**Who needs it**

Factories and warehouses that move full pallets between fixed stands. They order from our catalogue and want no changes to the building.

**Product**

A driverless floor robot that drives under a pallet on a stand, lifts it, carries it and sets it down. We plan 150 a year.

**Load and stands**

- 1,135 kg including the pallet, stacked up to 1.2 m high.
- Pallet: 1,219 x 1,016 mm block type, not always placed centrally.
- Stand legs are 1,500 mm apart. Arms reach in under the pallet's long sides, with 850 mm clear between their tips.
- Arm undersides are 400 mm above the floor; the pallet's underside is at 425 mm.
- Lift the pallet at least 15 mm clear, within 5 s.

**Driving**

- 1.5 m/s laden; stops within 1.2 m on the level.
- Turns inside a 2.3 m circle.
- Ramps to 5 %, dips to 15 mm, floor steps to 4 mm.
- At most 800 kg empty, because goods lifts on site take 2,000 kg.

**Power and surroundings**

- 48 V system, nine hours' work, charges itself at a dock.
- Dry indoor floors, IP20.

**People**

- ISO 3691-4. It sees people on every side.
- No hand may be crushed between pallet, lift and body.
- Can be locked off for service, also on its dock.
- One technician reaches fuses, battery and electronics from above and lifts no cover over 20 kg.

**Our shop**

- We build welded steel machines. We have no press line.
- Two people and one hoist assemble each robot.

The designer's answer:

**What the stand and the load demand**

The robot must pass under arms at 400 mm, then raise a pallet from 425 mm to at least 440 mm between arm tips 850 mm apart. At 699 kg, robot and load weigh 1,834 kg, or 18.0 kN. The lift raises 1,135 kg plus a 112 kg deck: 1,247 x 9.81 = 12.2 kN. The worst driving cases are a hard stop with a 1.2 m stack off centre, a step under the front wheels and a 5 % ramp.

**Turning inside 2.3 m**

A steered front wheel with a fixed rear axle near the tail would sweep about 3.1 m with a body this long. Two driven wheels at mid length turn the robot on the spot. The corner pods reach 1,019 mm from the centre, so the circle is 2.04 m. Four swivel casters at ±570 and ±425 mm carry the rest.

**Keeping the drive wheels on the floor**

Six wheels on a rigid frame lose drive in the first dip. Sprung drive wheels would need about 5 kN at all times to match the grip wanted when laden. An empty 800 kg robot weighs 7.8 kN, so its casters would keep only 2.8 kN, and the springs slacken in a dip.

I join each drive wheel to a rear caster by a rocker pivoted 320 mm behind the wheel and 250 mm ahead of the caster. A central load puts 570/890 = 64 % on the pivots and 250/570 = 44 % of that on the drive wheels, so 28 %. With the heavy drive units added, they carry about 30 % laden, near 2.7 kN each. Three degrees of swing each way covers a 23 mm dip or an 8 % change of slope.

The rocker is a 20 mm S355 plate. I estimate 135 MPa in it laden, still to be tested. It turns on a 25 mm pin in self-lubricating bushes.

The price is a rear tipping line at the pivots. With the stack raised and 131 mm aft, I estimate that the front casters lift at 3.1 m/s². The drives can give only 2 x 240 N m / 0.1 m / 1,834 kg = 2.6 m/s².

**Drive torque and grip**

Ramp and rolling drag (2 % assumed) take 1,834 x 9.81 x 0.07 = 1.26 kN, or 63 N m a wheel. A 4.8 N m servo through 20:1 gives 90 N m after losses. At 1.5 m/s the 200 mm wheel turns at 143 rpm and the motor at 2,870, under its rated 3,000. The planetary wheel gearbox carries the wheel on taper rollers rated 10 kN.

In a hard forward stop each drive wheel keeps about 2.1 kN with the load at its worst place. At a friction of 0.6 that slows the robot at 2 x 2.1 x 0.6 / 1.834 = 1.4 m/s², which takes 0.82 m from full speed.

**A deck that rises between the arms**

If the whole top rose, its pallet rails, 387 mm high, would hit the stand's arms. So rails and top plate stay on the body, and only a deck of 1,320 x 800 mm rises 80 mm. That leaves 25 mm to each arm tip.

A scissor with 800 mm arms, folded to about 100 mm between pins, would need 12.2 / tan 7.2° = 97 kN to start. I use two cross shafts with 50 mm cranks, whose rollers run in slotted tracks under the deck. Two tie rods make both shafts turn together. A ball screw pulls 80 mm levers set square to the cranks, so the ratio stays near 80/50 = 1.6. It dips to 1.49 as the screw tilts, where the screw needs 12.2 / 1.49 = 8.2 kN. A 750 W servo with a 10:1 gearbox gives 12.9 kN there, or 19 kN at the deck. At 31 mm/s the stroke takes 2.6 s.

The shafts are 45 mm quenched and tempered 42CrMo4, keyed, with nothing welded to them. Four 30 mm posts guide the deck. At the drives' peak each takes 1,247 x 2.6 / 4 = 0.8 kN, 98 mm above its seat: 32 MPa, or 127 if play leaves the whole push to one post.

**Hands near the lift**

The deck's apron never leaves the top plate's opening, so the gap stays 4 mm at every height, and a lip seal closes it. A centred pallet's outer boards lie mostly outside the deck and come down on the body's sides. One placed 80 mm off centre also comes down over an end rail. So pressure-sensitive mats lie all round the deck, to within 6 mm of the rails' uprights. They stop the deck and send it up again.

With the deck resting level with the top plate, these 12 mm mats would have only 7 mm over the rails' feet. So it rests 5 mm higher, level with the feet, and 5 mm packing brings the rest of the top plate up to them.

The mats are muted for the last 4 mm, or every pallet would trip them. A gap of 4 mm takes no finger. A lower end switch in line with the resting pin that it senses would mute them from 7 mm, so it stands 9 mm farther forward.

Two 275° scanners at opposite corners see all round, since each corner has 270° open. Eight depth cameras and four stop buttons share the corner pods.

**Making 150 a year**

The frame is laser-cut S355 plate, mostly 8 to 15 mm, inside a bent 6 mm wall. Tabs locate the main plates for welding. Seats for posts and pivots are finished after welding, because weld pull would spoil them. Shafts, hubs and the screw housing are turned or milled. Covers, pans, camera brackets and the packing under the mats are 5052 sheet.

The pods curve in two directions, which a press brake can't fold. They are moulded in PC-ABS with 3.2 mm walls and 1° of draft, 300 of each of two kinds. Light rims are sawn from an extrusion.

Motors, gearboxes, screw, bearings, casters, tyres, battery, safety devices and power electronics are bought.

**Power and cables**

A 51.2 V, 100 Ah battery holds 5.1 kWh, which allows 570 W on average over nine hours. Battery, dock contacts and service inlet all pass one padlockable disconnector first, so its lock also holds on the dock.

Cables run in lanes through lined slots. The rockers and the actuator have slack loops, and spiral cords follow the deck to its two pallet sensors.

**Assembly and service**

Each rocker is built on the bench, hoisted in tail first and pinned. Casters, trays and electronics follow, then the lift, pods and harness. The deck drops over its posts onto dowels, and eight bolts go in through windows in the wall. The battery goes in through the deck.

For service the mat rolls back off two lids of 12.7 kg. A wheel comes out through a hatch in the side.

**Check against the brief**

- Payload: met by calculation for lift and casters. The lift is rated 16 kN against 12.2, and the casters 8 kN against about 5.5 in a hard start or stop with the load off centre. Not yet shown for the rockers: their welds need a fatigue sum with the load at its worst place, besides the test.
- Stand: met. Width is 1,358 mm and height 387 mm. The mat rises to 453 mm, 28 mm over the arms.
- Lift time: met, 2.6 s plus ramps.
- Turning circle: met, 2.04 m.
- Speed and 5 % ramp: met by calculation.
- Stopping: 0.82 m plus reaction time; to be tested, since it rests on a friction of 0.6.
- Dips: met, 23 mm under the drive wheels.
- 4 mm steps: to be tested on the move. Missed from standstill with the load fully forward: two front casters at about 4 kN need 3.0 kN of push, and grip gives about 2.8, or 2.5 once the push has taken 100/570 of itself off the drive wheels through the rocker. The control then backs the robot off and takes the step at 0.3 m/s, which brings 0.5 x 1,834 x 0.3² = 83 J against 8 kN x 4 mm = 32 J to lift the front; this needs free floor behind.
- Mass: met by estimate, 699 kg; to be weighed.
- 48 V: met. Nine hours: to be tested on a real duty cycle.
- Docking: provided, with its own contacts and a coded sensor; to be tested.
- IP20: to be tested, because the floor is open round the wheels.
- ISO 3691-4, detection and hand protection: to be tested, and missed over the pods and above the rising deck. A corner of a pallet placed 80 mm off centre comes down to 19 mm above a pod's roof, and a finger needs 25. Only the scanners guard that spot: the deck may move only while they see nobody within 1.5 m. How a mat can lie on the pods has still to be worked out. The rising deck closes the 51 mm between its plain mat and a pallet on the stand, and again only the scanners guard a hand there. It needs a device that senses the hand and stops the rise. Whether uneven pallets trip the mats before the muted 4 mm has to be tested.
- Lock-off: met.
- Service: met for fuses, battery and the electronics on the trays, 12.7 kg lids. The 55 kg battery needs the hoist. The four USB hubs in the corners lie outside the lids' openings; they must move, or get an opening of their own.
- Two people and one hoist: planned for, with the heavy groups hoisted in one by one; to be tried on the first robot.

The model that follows doesn't yet have mats on the pods, the device for the rising deck or USB hubs within reach. We won't release the robot before all three are in, before the fatigue sum for the rockers' welds is done, and before the rockers, all mats, their muting and the run-up at steps are tested.

design.py (build123d, millimetres) builds the pieces and their assembly, and ends with product, the parts list, where each made piece names the folder of its shop programs. Its other words: bodies: what moves as one, the first standing still; joins: how the copies of a body hold; joints: a tree, each at 0 in the pose drawn; stops: copies that meet at the end of a range; loops: pins that close a linkage; couples: gears, screws, belts and cables; rolls: how it runs on the floor; cables: drawn only; order: each copy with the way it comes from, and how far; show: about six seconds of the product at work; along: threaded on before the wire is fixed; carries: the load of its use; yearly: how many are made in a year; spec: the ratings, loads, sizes and flows of such a product; drives: what moves each axis; tools: tool points with their payload. Part 1 of 5:

FILE: design.py
"""Pallet-carrying autonomous mobile robot: two drive wheels on rockers, four casters and a crank-lifted deck."""

import math
from collections import namedtuple
from functools import cache

from build123d import *


SIDES = (1, -1)  # left, right; front, rear
ROOT2 = math.sqrt(2)
CLEAR = {3: 3.4, 4: 4.5, 5: 5.5, 6: 6.6, 8: 9, 10: 11, 12: 13.5, 16: 17}  # ISO 273 clearance holes
SINK_D = {6: 13.5}  # countersink for ISO 10642
PLAY = 0.3  # a side, round whatever is laser-cut, bent or welded
SLIP = 0.1  # in a bored hole that is welded to what it takes
PRESS = 0.05  # interference of a pressed bush: twice the tolerance of its H7 seat
BUSH_OVER = 0.06  # a bush is sold with its bore so much over size (D8); pressing it in takes 0.04 of that
SLIDE = 0.04  # comes off a pin that runs in a bush, and off a spigot that slides into an H7 bore
LEAD_IN, EDGE = 1, 0.5  # chamfers

# Body
BODY_X, BODY_Y, BODY_TOP = 752, 590, 355  # over the covers
CORNER = 148  # from a corner of the body to the end of a cover
SIDE_HALF, END_HALF = BODY_X - CORNER, BODY_Y - CORNER
SEAM = 1
COVER_T, COVER_Z = 3, 100
COVER_SCREW_IN, COVER_SCREW_Z = 22, (118, 285)
LIGHT_Z, LIGHT_H, LIGHT_DEEP, DIFFUSER_T = 316, 20, 9, 2
TAPE_W, TAPE_T, TAPE_SHORT, TAPE_LEAD_IN = 10, 2, 10, 40
RIM_W, RIM_T, RIM_LEG_Z, RIM_SCREW_Z = 24, 3, 299, 306
SIDE_RIM_SCREWS, END_RIM_SCREWS = (-340, 0, 340), (-340, 0, 340)
REFLECTOR_Z, REFLECTOR_H, REFLECTOR_T = 281, 48, 0.4
SIDE_REFLECTORS, END_REFLECTORS = ((18, 560), (-360, -18)), ((18, 385), (-385, -18))
RECESS_HALF, RECESS_Z, RECESS_H, RECESS_DEEP = 400, 167, 75, 45
PLATE_HALF, PLATE_Z, PLATE_T, PLATE_EAR, PLATE_SCREW_Y, RECESS_SCREW_Z = 100, (105, 208, 236), 2, 18, 91, (113, 223)
RECESS_SCREWS = [(s * 118, z) for s in SIDES for z in RECESS_SCREW_Z]

# Control panel
PANEL_AT, PANEL_SIZE, PANEL_T, PANEL_HOLE = (-470, 255), (187, 102), 1.5, (150, 90)
PANEL_SCREWS = [(i * 84, j * 34) for i in SIDES for j in SIDES]
LAMP_D, GREEN_LAMP, BLUE_LAMP, CHARGE_BAR, BAR_SIZE = 8, (-61, -4), (0, -18), (38, -2), (30, 11)
KEY_D, ROUND_KEYS, KEY_SQUARE, SQUARE_KEYS = 17, [(-31, 0), (0, 0)], 15, [(0, -34), (61, 31)]
PANEL_BOARD, PANEL_BOARD_T, BOARD_CORNER, BOARD_HOLE, STANDOFF_D, STANDOFF_L = (178, 84), 2, 3, 3.2, 4.2, 8
PANEL_PLUGS = {"hub": (-72, 22), "side tape": (-63, -28), "end tape": (-63, -36)}

# Corner pods: u runs out along the diagonal from the body's corner, v across it
POD_HALF, POD_NOSE, POD_KNEE, POD_R, KNEE_R = 87.5, 54, -33, 22, 20
POD_EDGE, PLAIN_POD_Z = 2.5, 126
POD_DRAFT = 1  # flanks and underside lean by it
POD_WALL, POD_FLOOR, POD_ROOF, STOP_CLEAR = 3.2, 2.8, 4.4, 36
POD_SCREW_IN, POD_SCREW_Z = 137, (118, 325)
POD_PLATE_HALF, POD_PLATE_T, POD_PLATE_DOWN = 65, 1.5, 101
POD_PLATE_SCREW = (44, 22, 88)  # across, behind the knee, down the slope
STOP_DOWN, STOP_HOLE, STOP_HEAD = 68, 22.5, 40  # the middle of the IEC 60947-5-1 panel hole, 22.3 to 22.7
WINDOW_U, WINDOW_Z, WINDOW_SIZE, WINDOW_R, WINDOW_T = 14, 244, (27, 90), 8, 1.5
WINDOW_RIM, SCORE = (19, 80), 0.3  # a line scored round the camera's face
CAMERA_SIZE, CAMERA_PITCH, CAMERA_V = (25, 90, 25), 45, 55
BRACKET_T, BRACKET_H, BRACKET_FOOT, BRACKET_SCREW = 3, 70, 17, (28, 22)
SCANNER_U, SCANNER_Z, SCANNER_D = 0, 48, 96
SCANNER_BODY, SCANNER_TOP, SCANNER_PITCH, SCANNER_PLUGS = 96, 165, 64, [(-15, s * 11) for s in SIDES]
SHELF_T, SHELF_UP, SHELF_SCREW = 4, 203, (30, 191)
HUB_SIZE, HUB_SLOT, HUB_PITCH, HUB_CAMERAS = (64, 72, 22), (24, 60), 84, 13
LEAD_SLOT, LEAD_SLOT_Z = (56, 24, 8), 316  # for the leads of stop button and scanner

# Chassis
FLOOR_Z, CHAMFER = 32, 104
JACK_HALF, JACK_TOP = 150, 48  # the notch in each end of the skirt, which takes a toe jack
WALL_X, WALL_Y = BODY_X - COVER_T, BODY_Y - COVER_T
WALL_U = -(CHAMFER + 2 * COVER_T) / ROOT2
FLOOR_T, WALL_T, WALL_R, WALL_SEAM, WALL_TOP, POST_TOP = 8, 6, 8, 540, 313, 345
FLOOR_TOP, INNER_X, INNER_Y = FLOOR_Z + FLOOR_T, WALL_X - WALL_T, WALL_Y - WALL_T
WALL_WINDOWS = [(180, 260, 120, 278), (290, 500, 205, 278), (-260, -180, 120, 278), (-565, -290, 205, 300)]
HATCH_HALF, HATCH_TOP, HATCH_SEAM = 140, 212, 0.5  # the wheel hatch and its two fine seams in the skirt
WELL_HALF, JAMB_W, JAMB_T, HATCH_SCREW_IN, HATCH_SCREW_Z = 112, 50, 10, 14, (115, 195)
WEB_T, SPINE_Y, BULKHEAD_X, BULKHEAD_T, OVERHANG, JACK_DEEP = 8, 248, 276, 12, 6, 40
TAB_L, TAB_H, SPINE_TABS, BULKHEAD_TABS, KEEL_TABS = 40, 7, (350, 640), (330, 550), (20, 250, 600)
BEAM_X, BEAM_T, BEAM_TOP, BEAM_TABS, SPINE_KNEE = -72, 12, 140, (-200, 200), 200
PIER_Y, PIER_STEP, PIER_TAPPED, PIER_SLOT, SLING_EYE = (414, 560), 290, 12, (526, 262), (520, 308, 30)  # a bulkhead's upper part
CASTER_PLATE_T, PAN_NOTCH = 15, (665, 412, 105)
KEEL_T, KEEL_TOP = 12, 105
PAN_T, PAN_FLANGE, PAN_SCREWS = 2, 20, [(i * 220, j * 50) for i in SIDES for j in SIDES]
ANTENNA_Y, SWITCH_Y, BAR_BLOCK = 345, 225, (190, 60, 14)
FAN_Y, FAN_SIZE, FAN_PITCH, BLOCK_SCREW_Y = -200, (60, 25), 50, 82
DISCONNECTOR_Y, DISCONNECTOR_BODY, DISCONNECTOR_COLLAR, DISCONNECTOR_PITCH, INLET_Y = 140, (104, 80, 60), (54, 12), (68, 44), -135
CONTACT_Y, CONTACT_SIZE, CONTACT_R, CONTACT_SUNK, DOCK_SENSOR_D, DOCK_SENSOR_TAIL = 40, (56, 40, 10), 6, 3, 12, 24

# Casters
CASTER_X, CASTER_Y, CASTER_H, CASTER_D, CASTER_TRAIL = 570, 425, 165, 125, 40
CASTER_TOP, CASTER_WELL = (140, 175, 10), 250
CASTER_HOLES = [(i * 52.5, j * 70) for i in SIDES for j in SIDES]
SHELF_Z = CASTER_H + CASTER_PLATE_T

# The pivots are the body's rear tipping line. With the rated load as a 1.2 m stack, 131 aft on the raised deck, the front casters stay down up to
# 3.1 m/s2; the brakes give 1.9 and the drives' peak 2.6
WHEEL_D, WHEEL_W, WHEEL_Y = 200, 80, 525
AXLE_Z = WHEEL_D / 2
HUB_D, BAND_D, HUB_POCKET, HUB_WEB, HUB_PILOT, HUB_PCD, HUB_BOLTS = 165, 175, 144, (55, 67), 32, 56, 6
TYRE_PRESS, SEAT_SHORT = 0.1, 0.3  # each hub is turned to suit its tyre, and a ring clamps the band against its shoulder
HUB_SHOULDER, HUB_DISH, TYRE_RING, RING_PCD, RING_SCREWS, RING_TAPPED = (171, 3), 120, (173, 122, 5), 143, 6, 13
SEAT_END = WHEEL_W - SEAT_SHORT
ARM_T, ARM_Y, ARM_BOSS, ARM_EYE, ARM_NOSE, ARM_WELL = 20, 465, 69, 38, (170, 118), -215
ARM_HEEL, ARM_BACK = -452, ((-640, 202), (-475, 238), (-370, 160))  # where it rises over the caster
THROAT_R = 20  # the arm's inside corner ahead of the caster pad, which runs out clear of the pad's weld
SWING = 3
PIVOT_X, PIVOT_D, PIVOT_BUSH, SLEEVE_D, SLEEVE_L = -320, 25, (32, 22, 40, 3), 46, 76
LUG_T, LUG_TOP, LUG_HEEL, LUG_NOSE, SHIM, END_PLAY = 12, 135, PIVOT_X - 40, -160, (35, 1.5), 0.1
KEEPER_SIZE, KEEPER_SCREW, PIN_FLAT, SPINE_WINDOW = (50, 26, 6), (15, -23), 9.5, 52
LUG_Y = SLEEVE_L / 2 + PIVOT_BUSH[3] + END_PLAY + SHIM[1]
GUSSET_W, GUSSET_X = INNER_Y - ARM_Y - LUG_Y - LUG_T, (-176, -663)
ARM_SLOT, BRIDGE_Z, BRIDGE_SIZE, BRIDGE_PITCH = (36, 52), 200, (100, 40, 8), 70
GEAR_SPIGOT, GEAR_PCD, GEAR_BOLTS, WHEEL_GEAR_FACE, WHEEL_RATIO = 90, 112, 6, 85, 20
BUFFER_SIZE, BUFFER_X = (40, 20), (140, -428)

Servo = namedtuple("Servo", "flange spigot circle bolt stator brake encoder channels")  # the usual square servo flanges
WHEEL_MOTOR, LIFT_MOTOR = Servo(100, 95, 115, 8, 130, 42, 30, (-9, 9)), Servo(80, 70, 90, 6, 100, 35, 25, (0,))
MOTOR_SHAFT, MOTOR_FLANGE_T, ADAPTER_T = (19, 38), 12, 15

# Lift
STROKE, CRANK_R, TIE_R, LEVER_R, SHAFT_X, SHAFT_D = 80, 50, 70, 80, 400, 45
CRANK_ANGLE = math.degrees(math.asin(STROKE / 2 / CRANK_R))
COS, SIN = math.cos(math.radians(CRANK_ANGLE)), math.sin(math.radians(CRANK_ANGLE))
BLOCK_Y, BLOCK_H, BLOCK_PITCH, BLOCK_BASE, BLOCK_SLOT = 269, 54, 146, (190, 54, 20), (20, 17)  # UCP209 pillow block
SHAFT_Z = SHELF_Z + BLOCK_H
CRANK_Y, CRANK_T, CRANK_HUB, LEVER_T, LEVER_EYE = 337, 25, 40, 12, 23
KEY_W, KEY_H, KEY_SUNK, KEYWAY_TOP = 14, 9, 5.5, 26.3  # DIN 6885 for a 45 shaft
ROLLER_D, ROLLER_W, ROLLER_STUD, STUD_PLAIN, STUD_L = 52, 24, 20, 20, 41  # KR52 cam follower
ROLLER_Z = SHAFT_Z - CRANK_R * SIN
TRACK_BACK, TRACK_SLOT = CRANK_R * (1 + COS) / 2, (ROLLER_D + 24, ROLLER_D + 0.1)
TRACK_X = (SHAFT_X - TRACK_BACK, -SHAFT_X - TRACK_BACK)
TRACK_Y, TRACK_T, TRACK_HALF, TRACK_Z = CRANK_Y + CRANK_T + 3, 20, 52, (-40, 76)
TRACK_BOLTS, TRACK_DOWELS = ([(s * x, 56) for s in SIDES] for x in (35, 12))
DOWEL_D, DOWEL_L, DOWEL_OUT, NOTCH_LEAD_IN = 8, 24, 9, 5  # ISO 2338
PIN_D, PIN_THREAD, PIN_HEAD, PIN_L, PIN_SUNK = 16, (12, 18), (24, 11), 30, 13  # ISO 7379, its shoulder sunk in an H7 seat
PIN_BUSH, FORK_PLAY = (20, 12, 26, 2), 1.5  # housing and nut block float in their forks
TIE_Y, TIE_FLATS, TIE_END, TIE_THREAD, SPACER_D, SPACER_CONE = 304, 24, 42, 16, 28, 3
EYE, BALL, SHANK = (42, 15), (28.6, 21), (26, 66)  # ISO 12240-4 series K rod end
TIE_Z, TIE_BACK, SPACER_L = SHAFT_Z + TIE_R * COS, TIE_R * SIN, CRANK_Y - TIE_Y - BALL[1] / 2
TRUNNION_X, SCREW_Z, NUT_X, NUT_TRAVEL = 250, SHAFT_Z - LEVER_R * COS, SHAFT_X + LEVER_R * SIN, 2 * LEVER_R * SIN
HOUSING_SIZE, HOUSING_Z, CHAMBER_D, GEAR_SEAT, SHOULDER = (90, 132), (-84, 22), 50, (60, 4), (40, 6)
BEARING = (20, 47, 14)  # 7204 angular contact
BEARING_Z = HOUSING_Z[1] - 2 * BEARING[2]
TIE_BOLT_PCD, CAP_D, CAP_T, CAP_PCD, CAP_NOSE, CAP_BORE, CAP_MOUTH = 100, 86, 8, 74, 62, 38, 53
SCREW_D, SCREW_LEAD, SCREW_TIP, LIFT_GEAR_FACE, LIFT_RATIO = 32, 10, 268, 91, 10
NUT_D, NUT_PCD, NUT_L, NUT_FLATS, NUT_BLOCK = 50, 65, 90, 62, (70, HOUSING_SIZE[1], 52)  # SFU3210 ball nut, DIN 69051 form B
FORK_Y = HOUSING_SIZE[1] / 2 + PIN_BUSH[3] + FORK_PLAY
SWITCH_BRACKET_Y, SWITCH_BRACKET_T, SWITCH_FOOT_SCREWS = 116, 4, [(SHAFT_X + s * 85, 96) for s in SIDES]
POST_X, POST_Y, POST_D, POST_L, POST_BUSH, GUIDE_D, PAD_SIZE = 625, 280, 30, 150, (36, 25), 50, (60, 6)
POST_PLAY, BOSS_SIZE, POST_SUNK, GUIDE_SPIGOT = 0.3, (64, 10), 5, (44, 5)  # a short bush with this play takes 0.7 degrees of lean

# Top plate: it stays on the body, and carries the rails and the ring of mat round the deck. A pallet's outer boards come down on this ring, so it lies on
# safety mats: a hand under the pallet stops the deck within 2 mm and sends it up again. The deck rests level with the rails' feet, which the mats cover
DECK_TOP, TOP_IN, MAT_T, MAT_IN, PACKING_EAR = 362, 27, 12, 92, (-129, 78)
CORNER_SCREWS = [(-137, v) for v in (-40, 0, 40)] + [(-150, s * 70) for s in SIDES]
RAIL_IN, RAIL_T, RAIL_W, RAIL_H, RAIL_SQUARE, RAIL_CORNER, RAIL_SCREW_IN = 6, 5, 80, 30, 25, 3, 58
SIDE_RAIL_SCREWS, END_RAIL_SCREWS = (-408, -300, 300, 408), (-330, -200, 200, 330)
TOP_T, CORNER_PLATE_T, CORNER_PLATE_BACK = 8, 10, (-165, 80)
SAFETY_MAT_T, MAT_GLAND, GLAND_SIZE, GLAND_HOLE = 8, (0, 450), (12, 18), 16
RAIL_Z = DECK_TOP - RAIL_T  # the top plate's upper face
TOP_Z, MAT_EDGE = RAIL_Z - TOP_T, RAIL_IN + 2 * RAIL_T + SEAM  # the mats stay clear of the bend in the rails

# Deck: it rises between the arms of a stand, which pass over the rails and reach under the pallet's outer boards. Its apron is flush with its
# edge and never leaves the top plate's opening, so that the gap round it stays the same and takes no finger (ISO 13857); a lip seal closes it
DECK_X, DECK_Y, DECK_GAP, MAT_GAP = BODY_X - MAT_IN, 400, 4, 2  # the mat is parted all round the deck
DECK_T, RIB_T, RIB_H, RIB_HALF, HANGER_Z = 6, 10, 60, 650, 234
CROSS_X, CROSS_T, CROSS_H, SLEEVE_WEB_H = (-SHAFT_X, 0, SHAFT_X), 8, 45, 40  # the outer cross ribs hide no more than the shafts do
DECK_Z, RIB_Y = DECK_TOP - DECK_T, TRACK_Y + TRACK_T
APRON_T, APRON_R, APRON_Z, APRON_LIP = 3, 5, TOP_Z - STROKE - 3, 8
SEAL_FLANGE, SEAL_WEB, SEAL_LIP, SEAL_PRESS = (8, 2), 1.5, 2, 0.3
LID_X, LID_SIZE, LEDGE_IN, LEDGE_OUT, FINGER_D = 350, (580, 470), (12, 24), 12, 25  # service lids under the mat
LID_SCREW_IN, LID_SCREW_PITCH = 13, 178
PALLET_SENSOR, PALLET_SENSOR_D = (465, 275), 18  # under a pallet wherever the rails let it lie
COIL_AT, COIL_R, COIL_TURNS, SENSOR_LEAD_D = (545, 288), 13, 22.75, 4  # the spiral cord of a pallet sensor
CLIP_T, CLIP_W, CLIP_ARM, CLIP_OFF = 1.5, 10, 12, (33, 24)  # its two P-clips, and how far they stand from its ends
PALLET, PALLET_AT, PALLET_BOARD, PALLET_BLOCK = (1219, 1016, 141), (80, 14), 18, (190, 92, 127)
BLOCK_INSET, BLOCK_CHAMFER = 2, 8

# Battery and electronics: every unit, fuse and fixing screw lies plumb under the opening of a lid
BATTERY_X, BATTERY_SIZE, STRAP_Y, STRAP_W, STRAP_T, STRAP_FOOT = -230, (230, 400, 250), 145, 40, 3, 24
STRAP_SCREW = BATTERY_SIZE[0] / 2 + 17
TRAY_T, EAR_T, EAR, EAR_W, SOCKET_H, FUSE_CAP_H, TRAY_SCREW_IN = 6, 3, 12, 16, 10, 6, 10
TRAY_Z = FLOOR_TOP + TRAY_T
TRAYS = {"Power tray": (-640, -410, -238, 238), "Left tray": (100, 640, 126, 238), "Right tray": (100, 640, -238, -90)}
GUIDE_X, LANE_Y, LANE_Z, GUIDE_SCREW = (-112, 70), 216, (178, 190, 202), 16
POWER_BOARD, BOARD_T, POWER_BOARD_AT, SPACER_H = (120, 90), 1.6, (-582, 143), 10
POWER_BOARD_HOLES = [(i * 55, j * 40) for i in SIDES for j in SIDES]
POWER_PLUGS = {"in": (39, 35), "main coil": (9, 35), "charge coil": (-7, 35), "return coil": (-23, 35), "fan": (-38, 35),
               "dock": (-44.5, 4), "pad": (-44.5, -5), "lock": (-44.5, -14), "release": (-44.5, -24),
               "computer": (39, -35), "safety": (15, -35), "control": (-22, -35)}

Unit = namedtuple("Unit", "size sockets places fuses", defaults=[()])  # sockets: x, y, diameter; places: tray, x, y, turn; fuses: x, y, length, width
SAFETY_ROWS = {48: ("drives", "left encoder", "down", "up", "network"), 16: ("right encoder", "rear pallet", "front pallet", "stop 2", "stop 1"),
               -16: ("power", "right mat", "left mat", "scanner 1", "fan"), -48: ("control", None, "scanner 3", "stop 3", "stop 4")}
UNITS = {
    "Servo drive": Unit((150, 110, 44), {"supply": (0, 43, 20), "motor": (0, 5, 20), "encoder": (0, -25, 12), "in": (-55, -40, 12),
                                         "out": (55, -40, 12), "computer": (-55, -5, 12)},
                        [("Left tray", 208, 182, 0), ("Right tray", 195, -182, 180), ("Left tray", 392, 182, 0)]),
    "Network switch": Unit((110, 100, 34), {"computer": (-40, -35, 14), "power": (-13, -35, 9), "safety": (40, -35, 14), "scanner 1": (40, 5, 14),
                                            "scanner 3": (13, -12, 14), "front": (35, 35, 9), "rear": (-35, 35, 9)}, [("Left tray", 555, 182, 0)]),
    "Computer": Unit((170, 130, 66), {"power": (-70, -36, 12), "battery": (-45, -20, 12), "drives": (-70, 0, 12), "inertial": (-70, 50, 9),
                                      "network": (40, 52, 14), "power out": (40, 15, 9), "speaker": (40, -7, 9),
                                      **{f"pod {k + 1}": (70, y, 16) for k, y in enumerate((48, 26, 4, -18))}}, [("Right tray", 368, -171, 0)]),
    "Safety controller": Unit((150, 130, 80), {name: (28 * (k - 2), y, 14) for y, row in SAFETY_ROWS.items() for k, name in enumerate(row) if name},
                              [("Right tray", 541, -171, 0)]),
    "Inertial sensor": Unit((40, 34, 20), {"data": (0, 0, 9)}, [("Right tray", 240, -108, 0)]),
    "Main fuse": Unit((100, 44, 38), {"in": (-38, 0, 20), "out": (38, -11, 20), "charge": (38, 11, 20), "auxiliary": (21, 0, 12)},
                      [("Power tray", -511, -143, 90)], [(-7, 0, 36, 24)]),
    "Auxiliary fuse": Unit((80, 30, 26), {"plus": (-31, 0, 14), "minus": (-15, 0, 14), "out": (31, 0, 14)}, [("Power tray", -455, 142, 90)], [(8, 0, 24, 16)]),
    "Diode module": Unit((90, 50, 30), {"dock plus": (-36, 16, 12), "dock minus": (-36, 0, 12), "pad": (-36, -16, 9), "service": (-19, 14, 14),
                                        "out": (-19, -14, 14), "battery": (36, 16, 14)}, [("Power tray", -505, 145, 90)], [(9, y, 24, 10) for y in (-14, 0, 14)]),
    "Contactor": Unit((64, 60, 62), {"in": (-17, 8, 20), "out": (17, 8, 20), "coil": (4, -20, 12), "sense": (-20, -18, 12)},  # main, charge plus, charge minus
                      [("Power tray", -457, -156, 90), ("Power tray", -582, -187, 0), ("Power tray", -582, -109, 0)]),
    "Distribution block": Unit((130, 80, 40), {"plus": (-52, 0, 20), "minus": (-28, 26, 20), "charge": (-52, 26, 20), "right": (-52, -26, 20),
                                               "left": (52, -26, 20), "lift": (52, 0, 20), "auxiliary": (52, 26, 14)},
                               [("Power tray", -478, 2, 90)], [(x, -14, 16, 40) for x in (-20, 0, 20)]),
    "Converter": Unit((130, 90, 42), {"in": (20, -25, 14), "out": (45, 25, 14)}, [("Power tray", -582, 0, 90)]),
}

UP, DOWN = (Align.CENTER, Align.CENTER, Align.MIN), (Align.CENTER, Align.CENTER, Align.MAX)


# ---------------------------------------------------------------- sketches and features that many pieces share

def outline(points, plane=Plane.XY):
    """A closed outline; a third number rounds that corner."""
    with BuildSketch(plane) as sketch:
        Polygon(*[p[:2] for p in points], align=None)
        for x, y, radius in (p for p in points if len(p) == 3):
            fillet(sketch.vertices().sort_by_distance((x, y, 0))[0], radius)
    return sketch.sketch


def bent(points, thickness, radius, plane=Plane.XY):
    """The section of a sheet that lies to the left of the points, bent to that inside radius."""
    path = [Vector(p) for p in points]
    ways = [(b - a).normalized() for a, b in zip(path, path[1:])]
    near, far = [], []
    for point, a, b in zip(path, ways[:1] + ways, ways + ways[-1:]):
        behind = point + Vector(-a.Y - b.Y, a.X + b.X) * (thickness / (1 + a.dot(b)))
        turn = a.cross(b).Z
        radii = [(), ()] if abs(turn) < 1e-6 else [(radius + thickness,), (radius,)][::1 if turn > 0 else -1]
        near.append((point.X, point.Y, *radii[0]))
        far.append((behind.X, behind.Y, *radii[1]))
    return outline(near + far[::-1], plane)


def web(*circles):
    """Circles (x, y, radius), each joined to the first by its two common tangents."""
    (x0, y0, r0), *others = circles
    with BuildSketch() as sketch:
        for x, y, r in circles:
            with Locations((x, y)):
                Circle(r)
        for x, y, r in others:
            way, lean = math.atan2(y - y0, x - x0), math.acos((r0 - r) / math.hypot(x - x0, y - y0))
            Polygon(*[(cx + cr * math.cos(way + s * lean), cy + cr * math.sin(way + s * lean))
                      for cx, cy, cr, s in ((x0, y0, r0, -1), (x, y, r, -1), (x, y, r, 1), (x0, y0, r0, 1))], align=None)
    return sketch.sketch


def slab(width, height, radius, at=(0, 0), plane=Plane.XY):
    with BuildSketch(plane) as sketch:
        with Locations(at):
            RectangleRounded(width, height, radius)
    return sketch.sketch


def span(x0, x1, y0, y1, radius, plane=Plane.XY):
    return slab(abs(x1 - x0), abs(y1 - y0), radius, ((x0 + x1) / 2, (y0 + y1) / 2), plane)


def spin(points, mode=Mode.ADD):
    """Revolves a profile of (radius, z) about Z."""
    revolve(outline(points, Plane.XZ), Axis.Z, mode=mode)


def stack(z, *steps, mode=Mode.ADD):
    """Cylinders along Z from z on, each a diameter and the height at which it ends."""
    points = [(0, z)]
    for d, end in steps:
        points += [(d / 2, z), (d / 2, end)]
        z = end
    spin(points + [(0, z)], mode)


def holes(points, d, depth=None, plane=Plane.XY):
    with Locations(*[plane.location * Pos(*p) for p in points]):
        Hole(d / 2, depth)


def bores(points, d, length, c=EDGE):
    """Through holes from z = 0 to length, with a lead-in at both mouths."""
    with Locations(*[Pos(*p, length) for p in points], *[Pos(*p) * FLIP for p in points]):
        CounterSinkHole(d / 2, d / 2 + c, length, counter_sink_angle=90)


def circle_of(count, diameter, start=0):
    return [(diameter / 2 * math.cos(a), diameter / 2 * math.sin(a)) for a in (math.radians(start + k * 360 / count) for k in range(count))]


def on_face(along, deep=0):
    """(u, v) of a point on the body's side, so far along it from the corner and so deep behind the cover's face."""
    return -(along + deep) / ROOT2, (along - deep) / ROOT2


def octagon(x, y, cut, radius):
    quarter = [(x, y - cut), (x - cut, y)]
    return [(i * a, j * b, radius) for i, j in ((1, 1), (-1, 1), (-1, -1), (1, -1)) for a, b in quarter[::i * j]]


def facing(origin, z, x=None):
    return Plane(origin, x_dir=x, z_dir=z).location


UPRIGHT, FLIP = Rot(90, 0, 0), Rot(180, 0, 0)
CORNERS = [Pos(i * BODY_X, j * BODY_Y) * Rot(0, 0, turn) for i, j, turn in ((1, 1, 45), (-1, 1, 135), (-1, -1, 225), (1, -1, 315))]
SCANNER_CORNERS, PLAIN_CORNERS = CORNERS[::2], CORNERS[1::2]
HALVES = [Rot(0, 0, 0), Rot(0, 0, 180)]
# Planes on the outside of the chassis wall: x to the right as one faces it, y up
SIDE_WALL = Plane((0, -WALL_Y, 0), x_dir=(1, 0, 0), z_dir=(0, -1, 0))
END_WALL = Plane((WALL_X, 0, 0), x_dir=(0, 1, 0), z_dir=(1, 0, 0))
CORNER_WALL = Plane((WALL_U, 0, 0), x_dir=(0, 1, 0), z_dir=(1, 0, 0))
SLOPE = Plane((POD_KNEE, 0, BODY_TOP), x_dir=(1, 0, -1), z_dir=(1, 0, 1))
POD_TOP = Plane((POD_KNEE, 0, BODY_TOP))
INNER_CHAMFER = CHAMFER - WALL_T * (2 - ROOT2)

SIDE_SMALL = [(s * (SIDE_HALF - COVER_SCREW_IN), COVER_SCREW_Z[0]) for s in SIDES] + [(0, COVER_SCREW_Z[1])]
SIDE_LARGE = [(s * (SIDE_HALF - COVER_SCREW_IN), COVER_SCREW_Z[1]) for s in SIDES]
END_SMALL = [(s * (END_HALF - COVER_SCREW_IN), z) for s in SIDES for z in COVER_SCREW_Z] + [(0, COVER_SCREW_Z[1])] + RECESS_SCREWS
HATCH_HOLES = [(s * (HATCH_HALF - HATCH_SCREW_IN), z) for s in SIDES for z in HATCH_SCREW_Z]
PLATE_HOLES = [(s * PLATE_SCREW_Y, z) for s in SIDES for z in RECESS_SCREW_Z]
POD_SCREWS = [facing((u, s * v, z), (1, s, 0)) for s in SIDES for z in POD_SCREW_Z for u, v in [on_face(POD_SCREW_IN)]]
POD_PLATE_SCREWS = [plane.location * Pos(x, s * POD_PLATE_SCREW[0])
                    for plane, x in ((POD_TOP, -POD_PLATE_SCREW[1]), (SLOPE, POD_PLATE_SCREW[2])) for s in SIDES]
BRACKET_HOLES = [(i * BRACKET_SCREW[0], WINDOW_Z + j * BRACKET_SCREW[1]) for i in SIDES for j in SIDES]
SHELF_HOLES = [(s * SHELF_SCREW[0], SHELF_SCREW[1]) for s in SIDES]
HUB_HOLES = [(0, WINDOW_Z + s * HUB_PITCH / 2) for s in SIDES]
SCANNER_HOLES = [(i * SCANNER_PITCH / 2, j * SCANNER_PITCH / 2) for i in SIDES for j in SIDES]
FAN_HOLES = [(FAN_Y + s * FAN_PITCH / 2, s * FAN_PITCH / 2) for s in SIDES]
BLOCK_HOLES = [(s * BLOCK_SCREW_Y, 0) for s in SIDES]
CONTACT_HOLES = [(s * CONTACT_Y, 0) for s in SIDES]
STRAP_HOLES = [(BATTERY_X + i * STRAP_SCREW, j * STRAP_Y) for j in SIDES for i in SIDES]
GUIDE_HOLES = [(x + GUIDE_SCREW, s * LANE_Y + k * 13) for x in GUIDE_X for s in SIDES for k in SIDES]
RAIL_HOLES = ([(x, s * (BODY_Y - RAIL_SCREW_IN)) for s in SIDES for x in SIDE_RAIL_SCREWS]
              + [(s * (BODY_X - RAIL_SCREW_IN), y) for s in SIDES for y in END_RAIL_SCREWS])
PIER_SCREW_Y = BODY_Y - RAIL_SCREW_IN
TOP_HOLES = ([tuple((corner * Pos(*p)).position)[:2] for corner in CORNERS for p in CORNER_SCREWS]
             + [(i * (BULKHEAD_X + BULKHEAD_T / 2), j * PIER_SCREW_Y) for i in SIDES for j in SIDES])
LID_HOLES = [((k - 1.5) * LID_SCREW_PITCH, s * (LID_SIZE[1] / 2 - LID_SCREW_IN)) for k in range(4) for s in SIDES]
DECK_CLIP = (COIL_AT[0] - CLIP_OFF[0], COIL_AT[1] - COIL_R + CLIP_ARM)
SHELF_CLIP = (COIL_AT[0] - COIL_R - CLIP_ARM, COIL_AT[1] - CLIP_OFF[1])
PALLET_SENSORS, DECK_CLIPS, MAT_GLANDS = ([(s * x, s * y) for s in SIDES] for x, y in (PALLET_SENSOR, DECK_CLIP, MAT_GLAND))
BUFFERS = [(x, s * ARM_Y) for x in BUFFER_X for s in SIDES]
BRIDGE_HOLES = [(ARM_Y + s * BRIDGE_PITCH / 2, BRIDGE_Z) for s in SIDES]
DISCONNECTOR_HOLES = [(i * DISCONNECTOR_PITCH[0] / 2, j * DISCONNECTOR_PITCH[1] / 2) for i in SIDES for j in SIDES]
POSTS = [(i * POST_X, j * POST_Y) for i in SIDES for j in SIDES]
KEEPER_HOLES = [(s * KEEPER_SCREW[0], KEEPER_SCREW[1]) for s in SIDES]
SWITCH_X = (NUT_X + 9, NUT_X - NUT_TRAVEL)  # the lower one stands past the resting pin, so that it answers only in the last 4 mm


def tray_holes(name):
    x0, x1, y0, y1 = TRAYS[name]
    return [(x, y) for x in (x0 + TRAY_SCREW_IN, x1 - TRAY_SCREW_IN) for y in (y0 + TRAY_SCREW_IN, y1 - TRAY_SCREW_IN)]


def ear_holes(name):
    length, width, _ = UNITS[name].size
    return [(s * (length + EAR) / 2, s * width / 5) for s in SIDES]


def unit_places(name, tray=None):
    return [Pos(x, y, TRAY_Z) * Rot(0, 0, turn) for on, x, y, turn in UNITS[name].places if tray in (None, on)]


def unit_screws(tray):
    return [place * Pos(*hole, EAR_T) for name in UNITS for place in unit_places(name, tray) for hole in ear_holes(name)]


# ---------------------------------------------------------------- chassis

def make_floor_plate():
    with BuildPart() as part:
        with BuildSketch():
            add(outline(octagon(INNER_X, INNER_Y, INNER_CHAMFER, WALL_R)))
            with Locations(*[(i * CASTER_X, j * CASTER_Y) for i in SIDES for j in SIDES]):
                Circle(CASTER_WELL / 2, mode=Mode.SUBTRACT)
            for s in SIDES:  # the well for wheel, swing arm, gearbox and motor, and the room for a jack
                for x0, x1, y0, y1 in ((-WELL_HALF, WELL_HALF, ARM_Y - 30, WALL_Y + 20), (ARM_WELL, 0, ARM_Y - 14, ARM_Y + 14),
                                       (-62, 62, 348, ARM_Y), (-35, 35, 185, ARM_Y)):
                    add(span(x0, x1, s * y0, s * y1, 8), mode=Mode.SUBTRACT)
                add(slab(2 * JACK_DEEP, 2 * JACK_HALF, 8, (s * INNER_X, 0)), mode=Mode.SUBTRACT)
            with Locations(*[(i * x, j * (SPINE_Y + WEB_T / 2)) for x in SPINE_TABS for i in SIDES for j in SIDES]):
                Rectangle(TAB_L + 2 * PLAY, WEB_T + 2 * PLAY, mode=Mode.SUBTRACT)
            with Locations(*[(i * (BULKHEAD_X + BULKHEAD_T / 2), j * y) for y in BULKHEAD_TABS for i in SIDES for j in SIDES]):
                Rectangle(BULKHEAD_T + 2 * PLAY, TAB_L + 2 * PLAY, mode=Mode.SUBTRACT)
            with Locations(*[(BEAM_X - BEAM_T / 2, y) for y in BEAM_TABS]):
                Rectangle(BEAM_T + 2 * PLAY, TAB_L + 2 * PLAY, mode=Mode.SUBTRACT)
            with Locations(*[(x, j * (FORK_Y + KEEL_T / 2)) for x in KEEL_TABS for j in SIDES]):
                Rectangle(TAB_L + 2 * PLAY, KEEL_T + 2 * PLAY, mode=Mode.SUBTRACT)
            with Locations(*[(PIVOT_X, j * ARM_Y + k * (LUG_Y + LUG_T / 2)) for j in SIDES for k in SIDES]):
                Rectangle(TAB_L / 2 + 2 * PLAY, LUG_T + 2 * PLAY, mode=Mode.SUBTRACT)
        extrude(amount=FLOOR_T)
        holes([p for name in TRAYS for p in tray_holes(name)] + STRAP_HOLES + GUIDE_HOLES + SWITCH_FOOT_SCREWS, 6)
        holes(BUFFERS, 8)
        holes(POSTS, HEAD_D[12] + 4)  # the post bolts go in through these
    return part.part


def make_frame_wall():
    """Half of the ring wall: one side, one end and two corners. Its foot is the black skirt."""
    path = [(-WALL_SEAM, WALL_Y), (CHAMFER - WALL_X, WALL_Y), (-WALL_X, WALL_Y - CHAMFER), (-WALL_X, CHAMFER - WALL_Y),
            (CHAMFER - WALL_X, -WALL_Y), (WALL_SEAM, -WALL_Y)]
    end, deep = Plane(HALVES[1] * END_WALL.location), WALL_T + 1
    with BuildPart() as part:
        extrude(bent(path, WALL_T, WALL_R, Plane.XY.offset(FLOOR_Z)), POST_TOP - FLOOR_Z)
        with Locations((0, 0, WALL_TOP)):  # lower where the rims lie
            Box(2 * (SIDE_HALF + SEAM), 2 * BODY_Y, POST_TOP, align=UP, mode=Mode.SUBTRACT)
            Box(2 * BODY_X, 2 * (END_HALF + SEAM), POST_TOP, align=UP, mode=Mode.SUBTRACT)
        for window in WALL_WINDOWS:
            extrude(span(*window, 10, SIDE_WALL), -deep, mode=Mode.SUBTRACT)
        extrude(span(-HATCH_HALF - HATCH_SEAM, HATCH_HALF + HATCH_SEAM, 0, HATCH_TOP + HATCH_SEAM, 10, SIDE_WALL), -deep, mode=Mode.SUBTRACT)
        extrude(slab(2 * RECESS_HALF, RECESS_H, 3, (0, RECESS_Z), end), -deep, mode=Mode.SUBTRACT)
        extrude(span(-JACK_HALF, JACK_HALF, 0, JACK_TOP, 5, end), -deep, mode=Mode.SUBTRACT)
        holes([SIDE_SMALL[1], SIDE_SMALL[2]], 5, deep, SIDE_WALL)
        holes(SIDE_LARGE[1:], 6, deep, SIDE_WALL)
        holes(SIDE_SMALL[:1], 5, deep, Plane(HALVES[1] * SIDE_WALL.location))
        holes(SIDE_LARGE[:1], 6, deep, Plane(HALVES[1] * SIDE_WALL.location))
        holes([(x, RIM_SCREW_Z) for x in SIDE_RIM_SCREWS], 4, deep, SIDE_WALL)
        holes(END_SMALL + PLATE_HOLES, 5, deep, end)
        holes([(y, RIM_SCREW_Z) for y in END_RIM_SCREWS] + [(y, RECESS_Z + z) for y, z in PAN_SCREWS], 4, deep, end)
        for corner in CORNERS[1:3]:
            face = Plane(corner * CORNER_WALL.location)
            extrude(slab(*HUB_SLOT, 8, (0, WINDOW_Z), face), -deep, mode=Mode.SUBTRACT)
            extrude(slab(*LEAD_SLOT, (0, LEAD_SLOT_Z), face), -deep, mode=Mode.SUBTRACT)
            holes(BRACKET_HOLES, 5, deep, face)
            holes(HUB_HOLES, 4, deep, face)
            with Locations(*[corner * screw for screw in POD_SCREWS]):
                Hole(5 / 2, COVER_T + deep)
        holes(SHELF_HOLES, 6, deep, Plane(CORNERS[2] * CORNER_WALL.location))
    return part.part


def sunk_holes(points, top, d=6):
    """For screws to ISO 10642."""
    with Locations(*[(*p, top) for p in points]):
        CounterSinkHole(CLEAR[d] / 2, SINK_D[d] / 2, counter_sink_angle=90)


def make_wheel_hatch():
    """Lies flush in the wall, screwed behind the side cover; the wheel comes out through it."""
    with BuildPart() as part:
        extrude(outline([(HATCH_HALF, FLOOR_Z, 1), (HATCH_HALF, HATCH_TOP, 10), (-HATCH_HALF, HATCH_TOP, 10), (-HATCH_HALF, FLOOR_Z, 1)]), WALL_T)
        sunk_holes(HATCH_HOLES, WALL_T)
    return part.part


def make_hatch_jamb():
    with BuildPart() as part:
        extrude(span(WELL_HALF, WELL_HALF + JAMB_W, FLOOR_TOP, HATCH_TOP + 20, 3), JAMB_T)
        holes(HATCH_HOLES[:2], 6)
    return part.part


def tabs(places, length=TAB_L):
    with Locations(*[(x, FLOOR_TOP) for x in places]):
        Rectangle(length, 2 * TAB_H)


def spine(nose):
    x, _, z = PAN_NOTCH
    with BuildPart() as part:
        with BuildSketch():
            add(outline([(nose[-1][0], FLOOR_TOP), (INNER_X, FLOOR_TOP), (INNER_X, z), (x, z, 10), (x, CASTER_H), *nose]))
            tabs(SPINE_TABS)
        extrude(amount=WEB_T)
    return part.part


def make_spine():
    return spine([(BULKHEAD_X, CASTER_H)])


def make_rear_spine():
    """Runs on to the cross beam; the pivot pin goes in through its window, and so does the driver for the keeper's screws."""
    with BuildPart() as part:
        add(spine([(SPINE_KNEE, CASTER_H, 20), (BEAM_T - BEAM_X, BEAM_TOP)]))
        holes([(-PIVOT_X, AXLE_Z + KEEPER_SCREW[1] / 2)], SPINE_WINDOW)
    return part.part


def make_bulkhead():
    """Its pier carries the top plate, and has a slot for cables and an eye for a sling."""
    (inner, outer), foot = PIER_Y, SPINE_Y + WEB_T
    with BuildPart() as part:
        with BuildSketch():
            add(outline([(foot, FLOOR_TOP), (INNER_Y, FLOOR_TOP), (INNER_Y, PIER_STEP), (outer, PIER_STEP, 8), (outer, TOP_Z, 3), (inner, TOP_Z, 3),
                         (inner, CASTER_H), (foot, CASTER_H)]))
            tabs(BULKHEAD_TABS)
            add(slab(*LEAD_SLOT, PIER_SLOT), mode=Mode.SUBTRACT)
        extrude(amount=BULKHEAD_T)
        holes([SLING_EYE[:2]], SLING_EYE[2])
        holes([(0, 0)], 6, PIER_TAPPED, Plane((PIER_SCREW_Y, TOP_Z, BULKHEAD_T / 2), z_dir=(0, 1, 0)))
    return part.part


def make_rear_bulkhead():
    """Stands astride both pivot lugs. The swing arm is lowered into its slot, which the bridge then closes."""
    width, bottom = ARM_SLOT
    with BuildPart() as part:
        add(make_bulkhead())
        extrude(span(ARM_Y - width / 2, ARM_Y + width / 2, bottom, 2 * TOP_Z, 6), BULKHEAD_T, mode=Mode.SUBTRACT)
        with Locations(*[(ARM_Y + s * (LUG_Y + LUG_T / 2), LUG_TOP) for s in SIDES]):
            Box(LUG_T + 2 * PLAY, LUG_TOP, BULKHEAD_T, align=(Align.CENTER, Align.MAX, Align.MIN), mode=Mode.SUBTRACT)
        holes(BRIDGE_HOLES, 10)
    return part.part


def make_bridge():
    with BuildPart() as part:
        extrude(slab(*BRIDGE_SIZE[:2], 6, (ARM_Y, BRIDGE_Z)), BRIDGE_SIZE[2])
        holes(BRIDGE_HOLES, CLEAR[10])
    return part.part


def make_cross_beam():
    """Ties both rear spines, the keels and the inner pivot lugs together."""
    half = ARM_Y - LUG_Y
    with BuildPart() as part:
        with BuildSketch():
            add(span(-half, half, FLOOR_TOP, BEAM_TOP, 2))
            tabs(BEAM_TABS)
        extrude(amount=BEAM_T)
    return part.part


def make_gusset():
    with BuildPart() as part:
        extrude(span(0, GUSSET_W, FLOOR_TOP, CASTER_H, 2), WEB_T)
    return part.part


def shelf_holes(track_x):
    """For a pillow block, a guide post and a cable clip; the lift track dips through the window."""
    extrude(span(track_x - TRACK_HALF - 6, track_x + TRACK_HALF + 6, CRANK_Y - 32, RIB_Y + 10, 8), CASTER_PLATE_T, mode=Mode.SUBTRACT)
    holes(POSTS[:1], CLEAR[12])
    holes([(SHAFT_X + s * BLOCK_PITCH / 2, BLOCK_Y) for s in SIDES], 14)
    holes([SHELF_CLIP], 5)


def make_front_caster_plate():
    x0, y0, (x1, y1, _) = BULKHEAD_X - OVERHANG, SPINE_Y - OVERHANG, PAN_NOTCH
    pier_x, pier_y = BULKHEAD_X + BULKHEAD_T, PIER_Y[0] - SEAM
    with BuildPart() as part:
        extrude(outline([(x0, y0, 5), (x1, y0, 5), (x1, y1, 10), (INNER_X, y1), (INNER_X, INNER_Y - INNER_CHAMFER, WALL_R),
                         (INNER_X - INNER_CHAMFER, INNER_Y, WALL_R), (pier_x, INNER_Y), (pier_x, pier_y), (x0, pier_y)]), CASTER_PLATE_T)
        shelf_holes(TRACK_X[0])
        holes([(CASTER_X + x, CASTER_Y + y) for x, y in CASTER_HOLES], 12)
    return part.part


def make_rear_shelf():
    with BuildPart() as part:
        extrude(span(BULKHEAD_X - OVERHANG, PAN_NOTCH[0], SPINE_Y - OVERHANG, SPINE_Y + WEB_T + GUSSET_W, 5), CASTER_PLATE_T)
        shelf_holes(-TRACK_X[1])
    return part.part


def make_post_boss():
    """All four seats are bored in one set-up of the welded frame."""
    hole, seat, outer, top = CLEAR[12] / 2, POST_D / 2, BOSS_SIZE[0] / 2, BOSS_SIZE[1]
    with BuildPart() as part:
        spin([(hole, 0), (outer, 0), (outer, top), (seat + EDGE, top), (seat, top - EDGE), (seat, top - POST_SUNK), (hole, top - POST_SUNK)])
    return part.part


def make_corner_plate():
    """Braces a corner of the wall, and takes the top plate's screws."""
    half = [(*on_face(INNER_CHAMFER + COVER_T + WALL_T, COVER_T + WALL_T), WALL_R), on_face(CORNER - 4, COVER_T + WALL_T), (*CORNER_PLATE_BACK, 10)]
    with BuildPart() as part:
        extrude(pod_plan(half), CORNER_PLATE_T)
        holes(CORNER_SCREWS, 6)
    return part.part


def make_keel():
    """Stiffens the floor, and carries the lift actuator's trunnion."""
    jack = INNER_X - JACK_DEEP
    with BuildPart() as part:
        with BuildSketch():
            add(outline([(BEAM_X, FLOOR_TOP), (jack, FLOOR_TOP), (jack, JACK_TOP), (INNER_X, JACK_TOP), (INNER_X, KEEL_TOP), (TRUNNION_X + 55, KEEL_TOP, 20),
                         (TRUNNION_X + 24, SCREW_Z + 28, 18), (TRUNNION_X - 22, SCREW_Z + 28, 18), (TRUNNION_X - 80, KEEL_TOP, 20), (BEAM_X, FLOOR_TOP + 25)]))
            tabs(KEEL_TABS)
        extrude(amount=KEEL_T)
        bores([(TRUNNION_X, SCREW_Z)], PIN_BUSH[0], KEEL_T)
    return part.part


def pivot_lug(nose):
    with BuildPart() as part:
        with BuildSketch():
            add(outline([(LUG_HEEL, FLOOR_TOP), (nose, FLOOR_TOP), (nose, LUG_TOP, 5), (LUG_HEEL, LUG_TOP, 20)]))
            tabs([PIVOT_X], TAB_L / 2)
        extrude(amount=LUG_T)
        bores([(PIVOT_X, AXLE_Z)], PIVOT_D, LUG_T)
    return part.part


def make_pivot_lug():
    return pivot_lug(LUG_NOSE)


def make_inner_lug():
    with BuildPart() as part:
        add(pivot_lug(BEAM_X - BEAM_T))
        holes([(PIVOT_X + x, AXLE_Z + z) for x, z in KEEPER_HOLES], 6)
    return part.part


def make_lug_tie():
    """Lies on the floor between a pair of lugs: it spaces them for welding, and takes a kerb's blow across the bulkhead's slot"""
    with BuildPart() as part:
        extrude(span(LUG_HEEL, -BULKHEAD_X - BULKHEAD_T, -LUG_Y, LUG_Y, 2), LUG_T)
    return part.part


# ---------------------------------------------------------------- casters

RACE_D, RACE_Z, KINGPIN_D, AXLE_D, LEG_T, TWIN_W = 96, (135, 147), 20, 20, 16, 36


def make_caster_top():
    with BuildPart() as part:
        extrude(slab(*CASTER_TOP[:2], 10, plane=Plane.XY.offset(CASTER_H)), -CASTER_TOP[2])
        stack(RACE_Z[0] + 2, (KINGPIN_D + 16, RACE_Z[0] + 7), (KINGPIN_D, RACE_Z[1]), (RACE_D, CASTER_H - CASTER_TOP[2]))
        holes(CASTER_HOLES, CLEAR[12])
    return part.part


def make_caster_fork():
    with BuildPart() as part:
        stack(RACE_Z[0] - 4, (RACE_D, RACE_Z[1]))
        extrude(outline([(-CASTER_TRAIL - 24, CASTER_D / 2 - 20, 14), (-CASTER_TRAIL + 16, CASTER_D / 2 - 20, 14), (40, RACE_Z[0]), (-44, RACE_Z[0])],
                        Plane.XZ), LEG_T / 2, both=True)
        stack(RACE_Z[0] + 1.9, (KINGPIN_D + 17, RACE_Z[0] + 7.05), (KINGPIN_D + 0.08, RACE_Z[1]), mode=Mode.SUBTRACT)
        holes([(-CASTER_TRAIL, CASTER_D / 2)], AXLE_D + 0.08, plane=Plane.XZ)
    return part.part


def make_caster_wheels():
    near, far, rim = LEG_T / 2 + 0.2, LEG_T / 2 + 1 + TWIN_W, CASTER_D / 2
    half = [(AXLE_D / 2, near), (18, near), (18, near + 1), (rim, near + 1, 4), (rim, far, 4), (rim - 16, far), (rim - 20, far - 6), (0, far - 6)]
    with BuildPart() as part:
        spin(half + [(r, -z, *rest) for r, z, *rest in half[::-1]])
    return part.part


# ---------------------------------------------------------------- servo motors and planetary gearboxes

JOURNAL_D, TAIL_D, RUN, SOCKET_D = 25, 15, 0.06, 22


def feather(shaft_d, z0, z1, width=6, more=0, mode=Mode.ADD):
    """A DIN 6885 key that stands in its shaft along +X, or the keyway that takes it."""
    with Locations((shaft_d / 2 - 0.5, 0, z0)):
        Box(width + 2 * more, width, z1 - z0, align=UP, mode=mode)

def servo_stator(m):
    with BuildPart() as part:
        extrude(slab(m.flange, m.flange, 6), -MOTOR_FLANGE_T)
        stack(-m.stator, (m.flange - 2, -MOTOR_FLANGE_T), (m.spigot, 3))
        with Locations(Pos(0, m.flange / 2 - 6, -m.stator / 2) * Rot(-90, 0, 0)):
            Box(40, 40, 16, align=UP)
            Cylinder(SOCKET_D / 2, 30, align=UP)
        stack(-m.stator, (JOURNAL_D + RUN, 14 - m.stator), (0.56 * m.flange + 1, -16), (JOURNAL_D + RUN, 3), mode=Mode.SUBTRACT)
        holes(circle_of(4, m.circle, 45), CLEAR[m.bolt])
    return part.part


def servo_rotor(m):
    disc = -m.stator - 14
    with BuildPart() as part:
        stack(-m.stator - m.brake - 14, (40, -m.stator - m.brake - 12), (TAIL_D, disc), (0.7 * m.flange, disc + 6), (TAIL_D, 1 - m.stator),
              (JOURNAL_D, 14.05 - m.stator), (0.56 * m.flange, -16.05), (JOURNAL_D, 3), MOTOR_SHAFT)
        feather(MOTOR_SHAFT[0], 10, MOTOR_SHAFT[1] - 2)
    return part.part


def servo_brake(m):
    with BuildPart() as part:
        stack(-m.stator - m.brake, (m.flange - 2, -m.stator))
        with Locations(Pos(0, 0, -m.stator - m.brake / 2) * Rot(0, 0, 62) * Rot(-90, 0, 0) * Pos(0, 0, m.flange / 2 - 3)):  # hand release, clear of the bolts
            Cylinder(4, 18, align=UP)
            with Locations((0, 0, 13)):
                Cylinder(6, 9, align=UP)
        stack(-m.stator - m.brake, (TAIL_D + 2, -m.stator - 14.3), (0.7 * m.flange + 3, -m.stator - 7.7), (TAIL_D + 2, -m.stator), mode=Mode.SUBTRACT)
    return part.part


def servo_encoder(m):
    face = -m.stator - m.brake
    with BuildPart() as part:
        stack(face - m.encoder, (0.7 * m.flange - 6, face - m.encoder + 3), (0.7 * m.flange, face))
        with Locations(*[Pos(x, 0.35 * m.flange - 6, face - m.encoder / 2) * Rot(-90, 0, 0) for x in m.channels]):
            Cylinder(7, 20, align=UP)
        stack(face - 18, (46, face), mode=Mode.SUBTRACT)
    return part.part


def make_wheel_motor_stator():
    return servo_stator(WHEEL_MOTOR)


def make_wheel_motor_rotor():
    return servo_rotor(WHEEL_MOTOR)


def make_wheel_motor_brake():
    return servo_brake(WHEEL_MOTOR)


def make_wheel_motor_encoder():
    return servo_encoder(WHEEL_MOTOR)


def make_lift_motor_stator():
    return servo_stator(LIFT_MOTOR)


def make_lift_motor_rotor():
    return servo_rotor(LIFT_MOTOR)


def make_lift_motor_brake():
    return servo_brake(LIFT_MOTOR)


def make_lift_motor_encoder():
    return servo_encoder(LIFT_MOTOR)


INPUT_HUB, SUN_D, SUN_MESH, WHEEL_SUN_END, LIFT_SUN_END = (40, 6, 44), 18, 18, 70, 56


def gearbox_input(sun_end):
    with BuildPart() as part:
        stack(INPUT_HUB[1], (INPUT_HUB[0] - 6, INPUT_HUB[1] + 6), (INPUT_HUB[0], INPUT_HUB[2]), (SUN_D, sun_end + SUN_MESH))
        stack(0, (MOTOR_SHAFT[0], MOTOR_SHAFT[1] + 2), mode=Mode.SUBTRACT)
        feather(MOTOR_SHAFT[0], 0, MOTOR_SHAFT[1], more=0.3, mode=Mode.SUBTRACT)
    return part.part


def gearbox_mouth(m, sun_end):
    """The motor's end of a gearbox case: spigot recess, room for the input, tapped holes."""
    stack(0, (m.spigot, 4), (INPUT_HUB[0] - 5, INPUT_HUB[1] + 5.95), (INPUT_HUB[0] + RUN, INPUT_HUB[2] + 0.05), (SUN_D + 2, sun_end + 1), mode=Mode.SUBTRACT)
    holes(circle_of(4, m.circle, 45), m.bolt, ADAPTER_T)


WHEEL_GEAR_Y = ARM_Y - ARM_T / 2 - WHEEL_GEAR_FACE
OUTPUT_FACE = WHEEL_Y - WHEEL_W / 2 + HUB_WEB[0] - WHEEL_GEAR_Y
GEAR_FLANGE, OUTPUT_FLANGE = (128, 12), (76, 22)


def make_wheel_gearbox_case():
    nose, spigot, seat = OUTPUT_FACE - OUTPUT_FLANGE[1] - 1, (GEAR_SPIGOT - SLIDE) / 2, WHEEL_GEAR_FACE + ARM_T
    with BuildPart() as part:
        extrude(slab(WHEEL_MOTOR.flange, WHEEL_MOTOR.flange, 6), ADAPTER_T)
        stack(ADAPTER_T, (GEAR_SPIGOT + 2, WHEEL_GEAR_FACE - GEAR_FLANGE[1]), (GEAR_FLANGE[0], WHEEL_GEAR_FACE))
        spin([(0, WHEEL_GEAR_FACE), (spigot, WHEEL_GEAR_FACE), (spigot, seat), (spigot - LEAD_IN, seat + LEAD_IN), (spigot - LEAD_IN, nose), (0, nose)])
        gearbox_mouth(WHEEL_MOTOR, WHEEL_SUN_END)
        stack(WHEEL_SUN_END + 0.95, (68 + RUN, nose - 11.95), (48, nose), mode=Mode.SUBTRACT)
        holes(circle_of(GEAR_BOLTS, GEAR_PCD), 8, GEAR_FLANGE[1], Plane.XY.offset(WHEEL_GEAR_FACE))
    return part.part


def make_wheel_gearbox_input():
    return gearbox_input(WHEEL_SUN_END)


def make_wheel_gearbox_output():
    back = OUTPUT_FACE - OUTPUT_FLANGE[1]
    with BuildPart() as part:
        stack(WHEEL_SUN_END + 1, (68, back - 13), (45, back), (OUTPUT_FLANGE[0], OUTPUT_FACE), (HUB_PILOT, OUTPUT_FACE + 6))
        stack(WHEEL_SUN_END, (SUN_D + 0.4, WHEEL_SUN_END + SUN_MESH + 1), mode=Mode.SUBTRACT)
        holes(circle_of(HUB_BOLTS, HUB_PCD), 10, 18, Plane.XY.offset(OUTPUT_FACE))
    return part.part


LIFT_GEAR_Z = HOUSING_Z[0] - LIFT_GEAR_FACE
OUTPUT_SHAFT, SCREW_END, COUPLING = (20, -48), (15, -44), (44, -74, -16)  # diameters, and places along the screw
SCREW_KEY = 5  # DIN 6885, 5 x 5 for shafts over 12 to 17


def make_lift_gearbox_case():
    with BuildPart() as part:
        extrude(slab(LIFT_MOTOR.flange, LIFT_MOTOR.flange, 6), ADAPTER_T)
        stack(ADAPTER_T, (LIFT_MOTOR.flange, LIFT_GEAR_FACE), (GEAR_SEAT[0] - SLIDE, LIFT_GEAR_FACE + 3))
        extrude(slab(HOUSING_SIZE[0], HOUSING_SIZE[0], 6, plane=Plane.XY.offset(LIFT_GEAR_FACE)), -ADAPTER_T)
        gearbox_mouth(LIFT_MOTOR, LIFT_SUN_END)
        stack(LIFT_SUN_END + 0.95, (56 + RUN, LIFT_GEAR_FACE - 7.95), (31, LIFT_GEAR_FACE + 3), mode=Mode.SUBTRACT)
        holes(circle_of(4, TIE_BOLT_PCD, 45), 8, ADAPTER_T, Plane.XY.offset(LIFT_GEAR_FACE))
    return part.part


def make_lift_gearbox_input():
    return gearbox_input(LIFT_SUN_END)


def make_lift_gearbox_output():
    collar, end = COUPLING[1] - LIFT_GEAR_Z, OUTPUT_SHAFT[1] - LIFT_GEAR_Z
    with BuildPart() as part:
        stack(LIFT_SUN_END + 1, (56, LIFT_GEAR_FACE - 8), (30, collar), (OUTPUT_SHAFT[0], end))
        stack(LIFT_SUN_END, (SUN_D + 0.4, LIFT_SUN_END + SUN_MESH + 1), mode=Mode.SUBTRACT)
        feather(OUTPUT_SHAFT[0], collar + 2, end - 2)
    return part.part


# ---------------------------------------------------------------- wheels and suspension

def make_tyre():
    with BuildPart() as part:
        spin([(BAND_D / 2, 0), (WHEEL_D / 2, 0, 4), (WHEEL_D / 2, WHEEL_W, 4), (BAND_D / 2, WHEEL_W)])
    return part.part


def make_tyre_band():
    with BuildPart() as part:
        spin([(HUB_D / 2 + LEAD_IN, 0), (BAND_D / 2, 0), (BAND_D / 2, WHEEL_W), (HUB_D / 2, WHEEL_W), (HUB_D / 2, LEAD_IN)])
    return part.part


def make_wheel_hub():
    rim, pocket, dish, pilot, c = (HUB_D + TYRE_PRESS) / 2, HUB_POCKET / 2, HUB_DISH / 2, HUB_PILOT / 2, LEAD_IN
    shoulder, back = HUB_SHOULDER[0] / 2, -HUB_SHOULDER[1]
    with BuildPart() as part:
        spin([(pocket + c, back), (shoulder - c, back), (shoulder, back + c), (shoulder, 0), (rim, 0), (rim, SEAT_END - c), (rim - c, SEAT_END),
              (dish + c, SEAT_END), (dish, SEAT_END - c), (dish, HUB_WEB[1]), (pilot, HUB_WEB[1]), (pilot, HUB_WEB[0] + c), (pilot + c, HUB_WEB[0]),
              (pocket, HUB_WEB[0]), (pocket, back + c)])
        holes(circle_of(HUB_BOLTS, HUB_PCD), CLEAR[10])
        holes(circle_of(RING_SCREWS, RING_PCD), 6, RING_TAPPED, Plane.XY.offset(SEAT_END))
    return part.part


def make_tyre_ring():
    outer, inner, thickness = TYRE_RING
    with BuildPart() as part:
        Cylinder(outer / 2, thickness, align=UP)
        Hole(inner / 2)
        sunk_holes(circle_of(RING_SCREWS, RING_PCD), thickness)
    return part.part


def landing(x):
    """A point of the swing arm's underside, which is slanted to land flat on its buffers."""
    swing = math.radians(SWING)
    return x, AXLE_Z - (AXLE_Z - FLOOR_TOP - BUFFER_SIZE[1]) / math.cos(swing) + abs(x - PIVOT_X) * math.tan(swing)
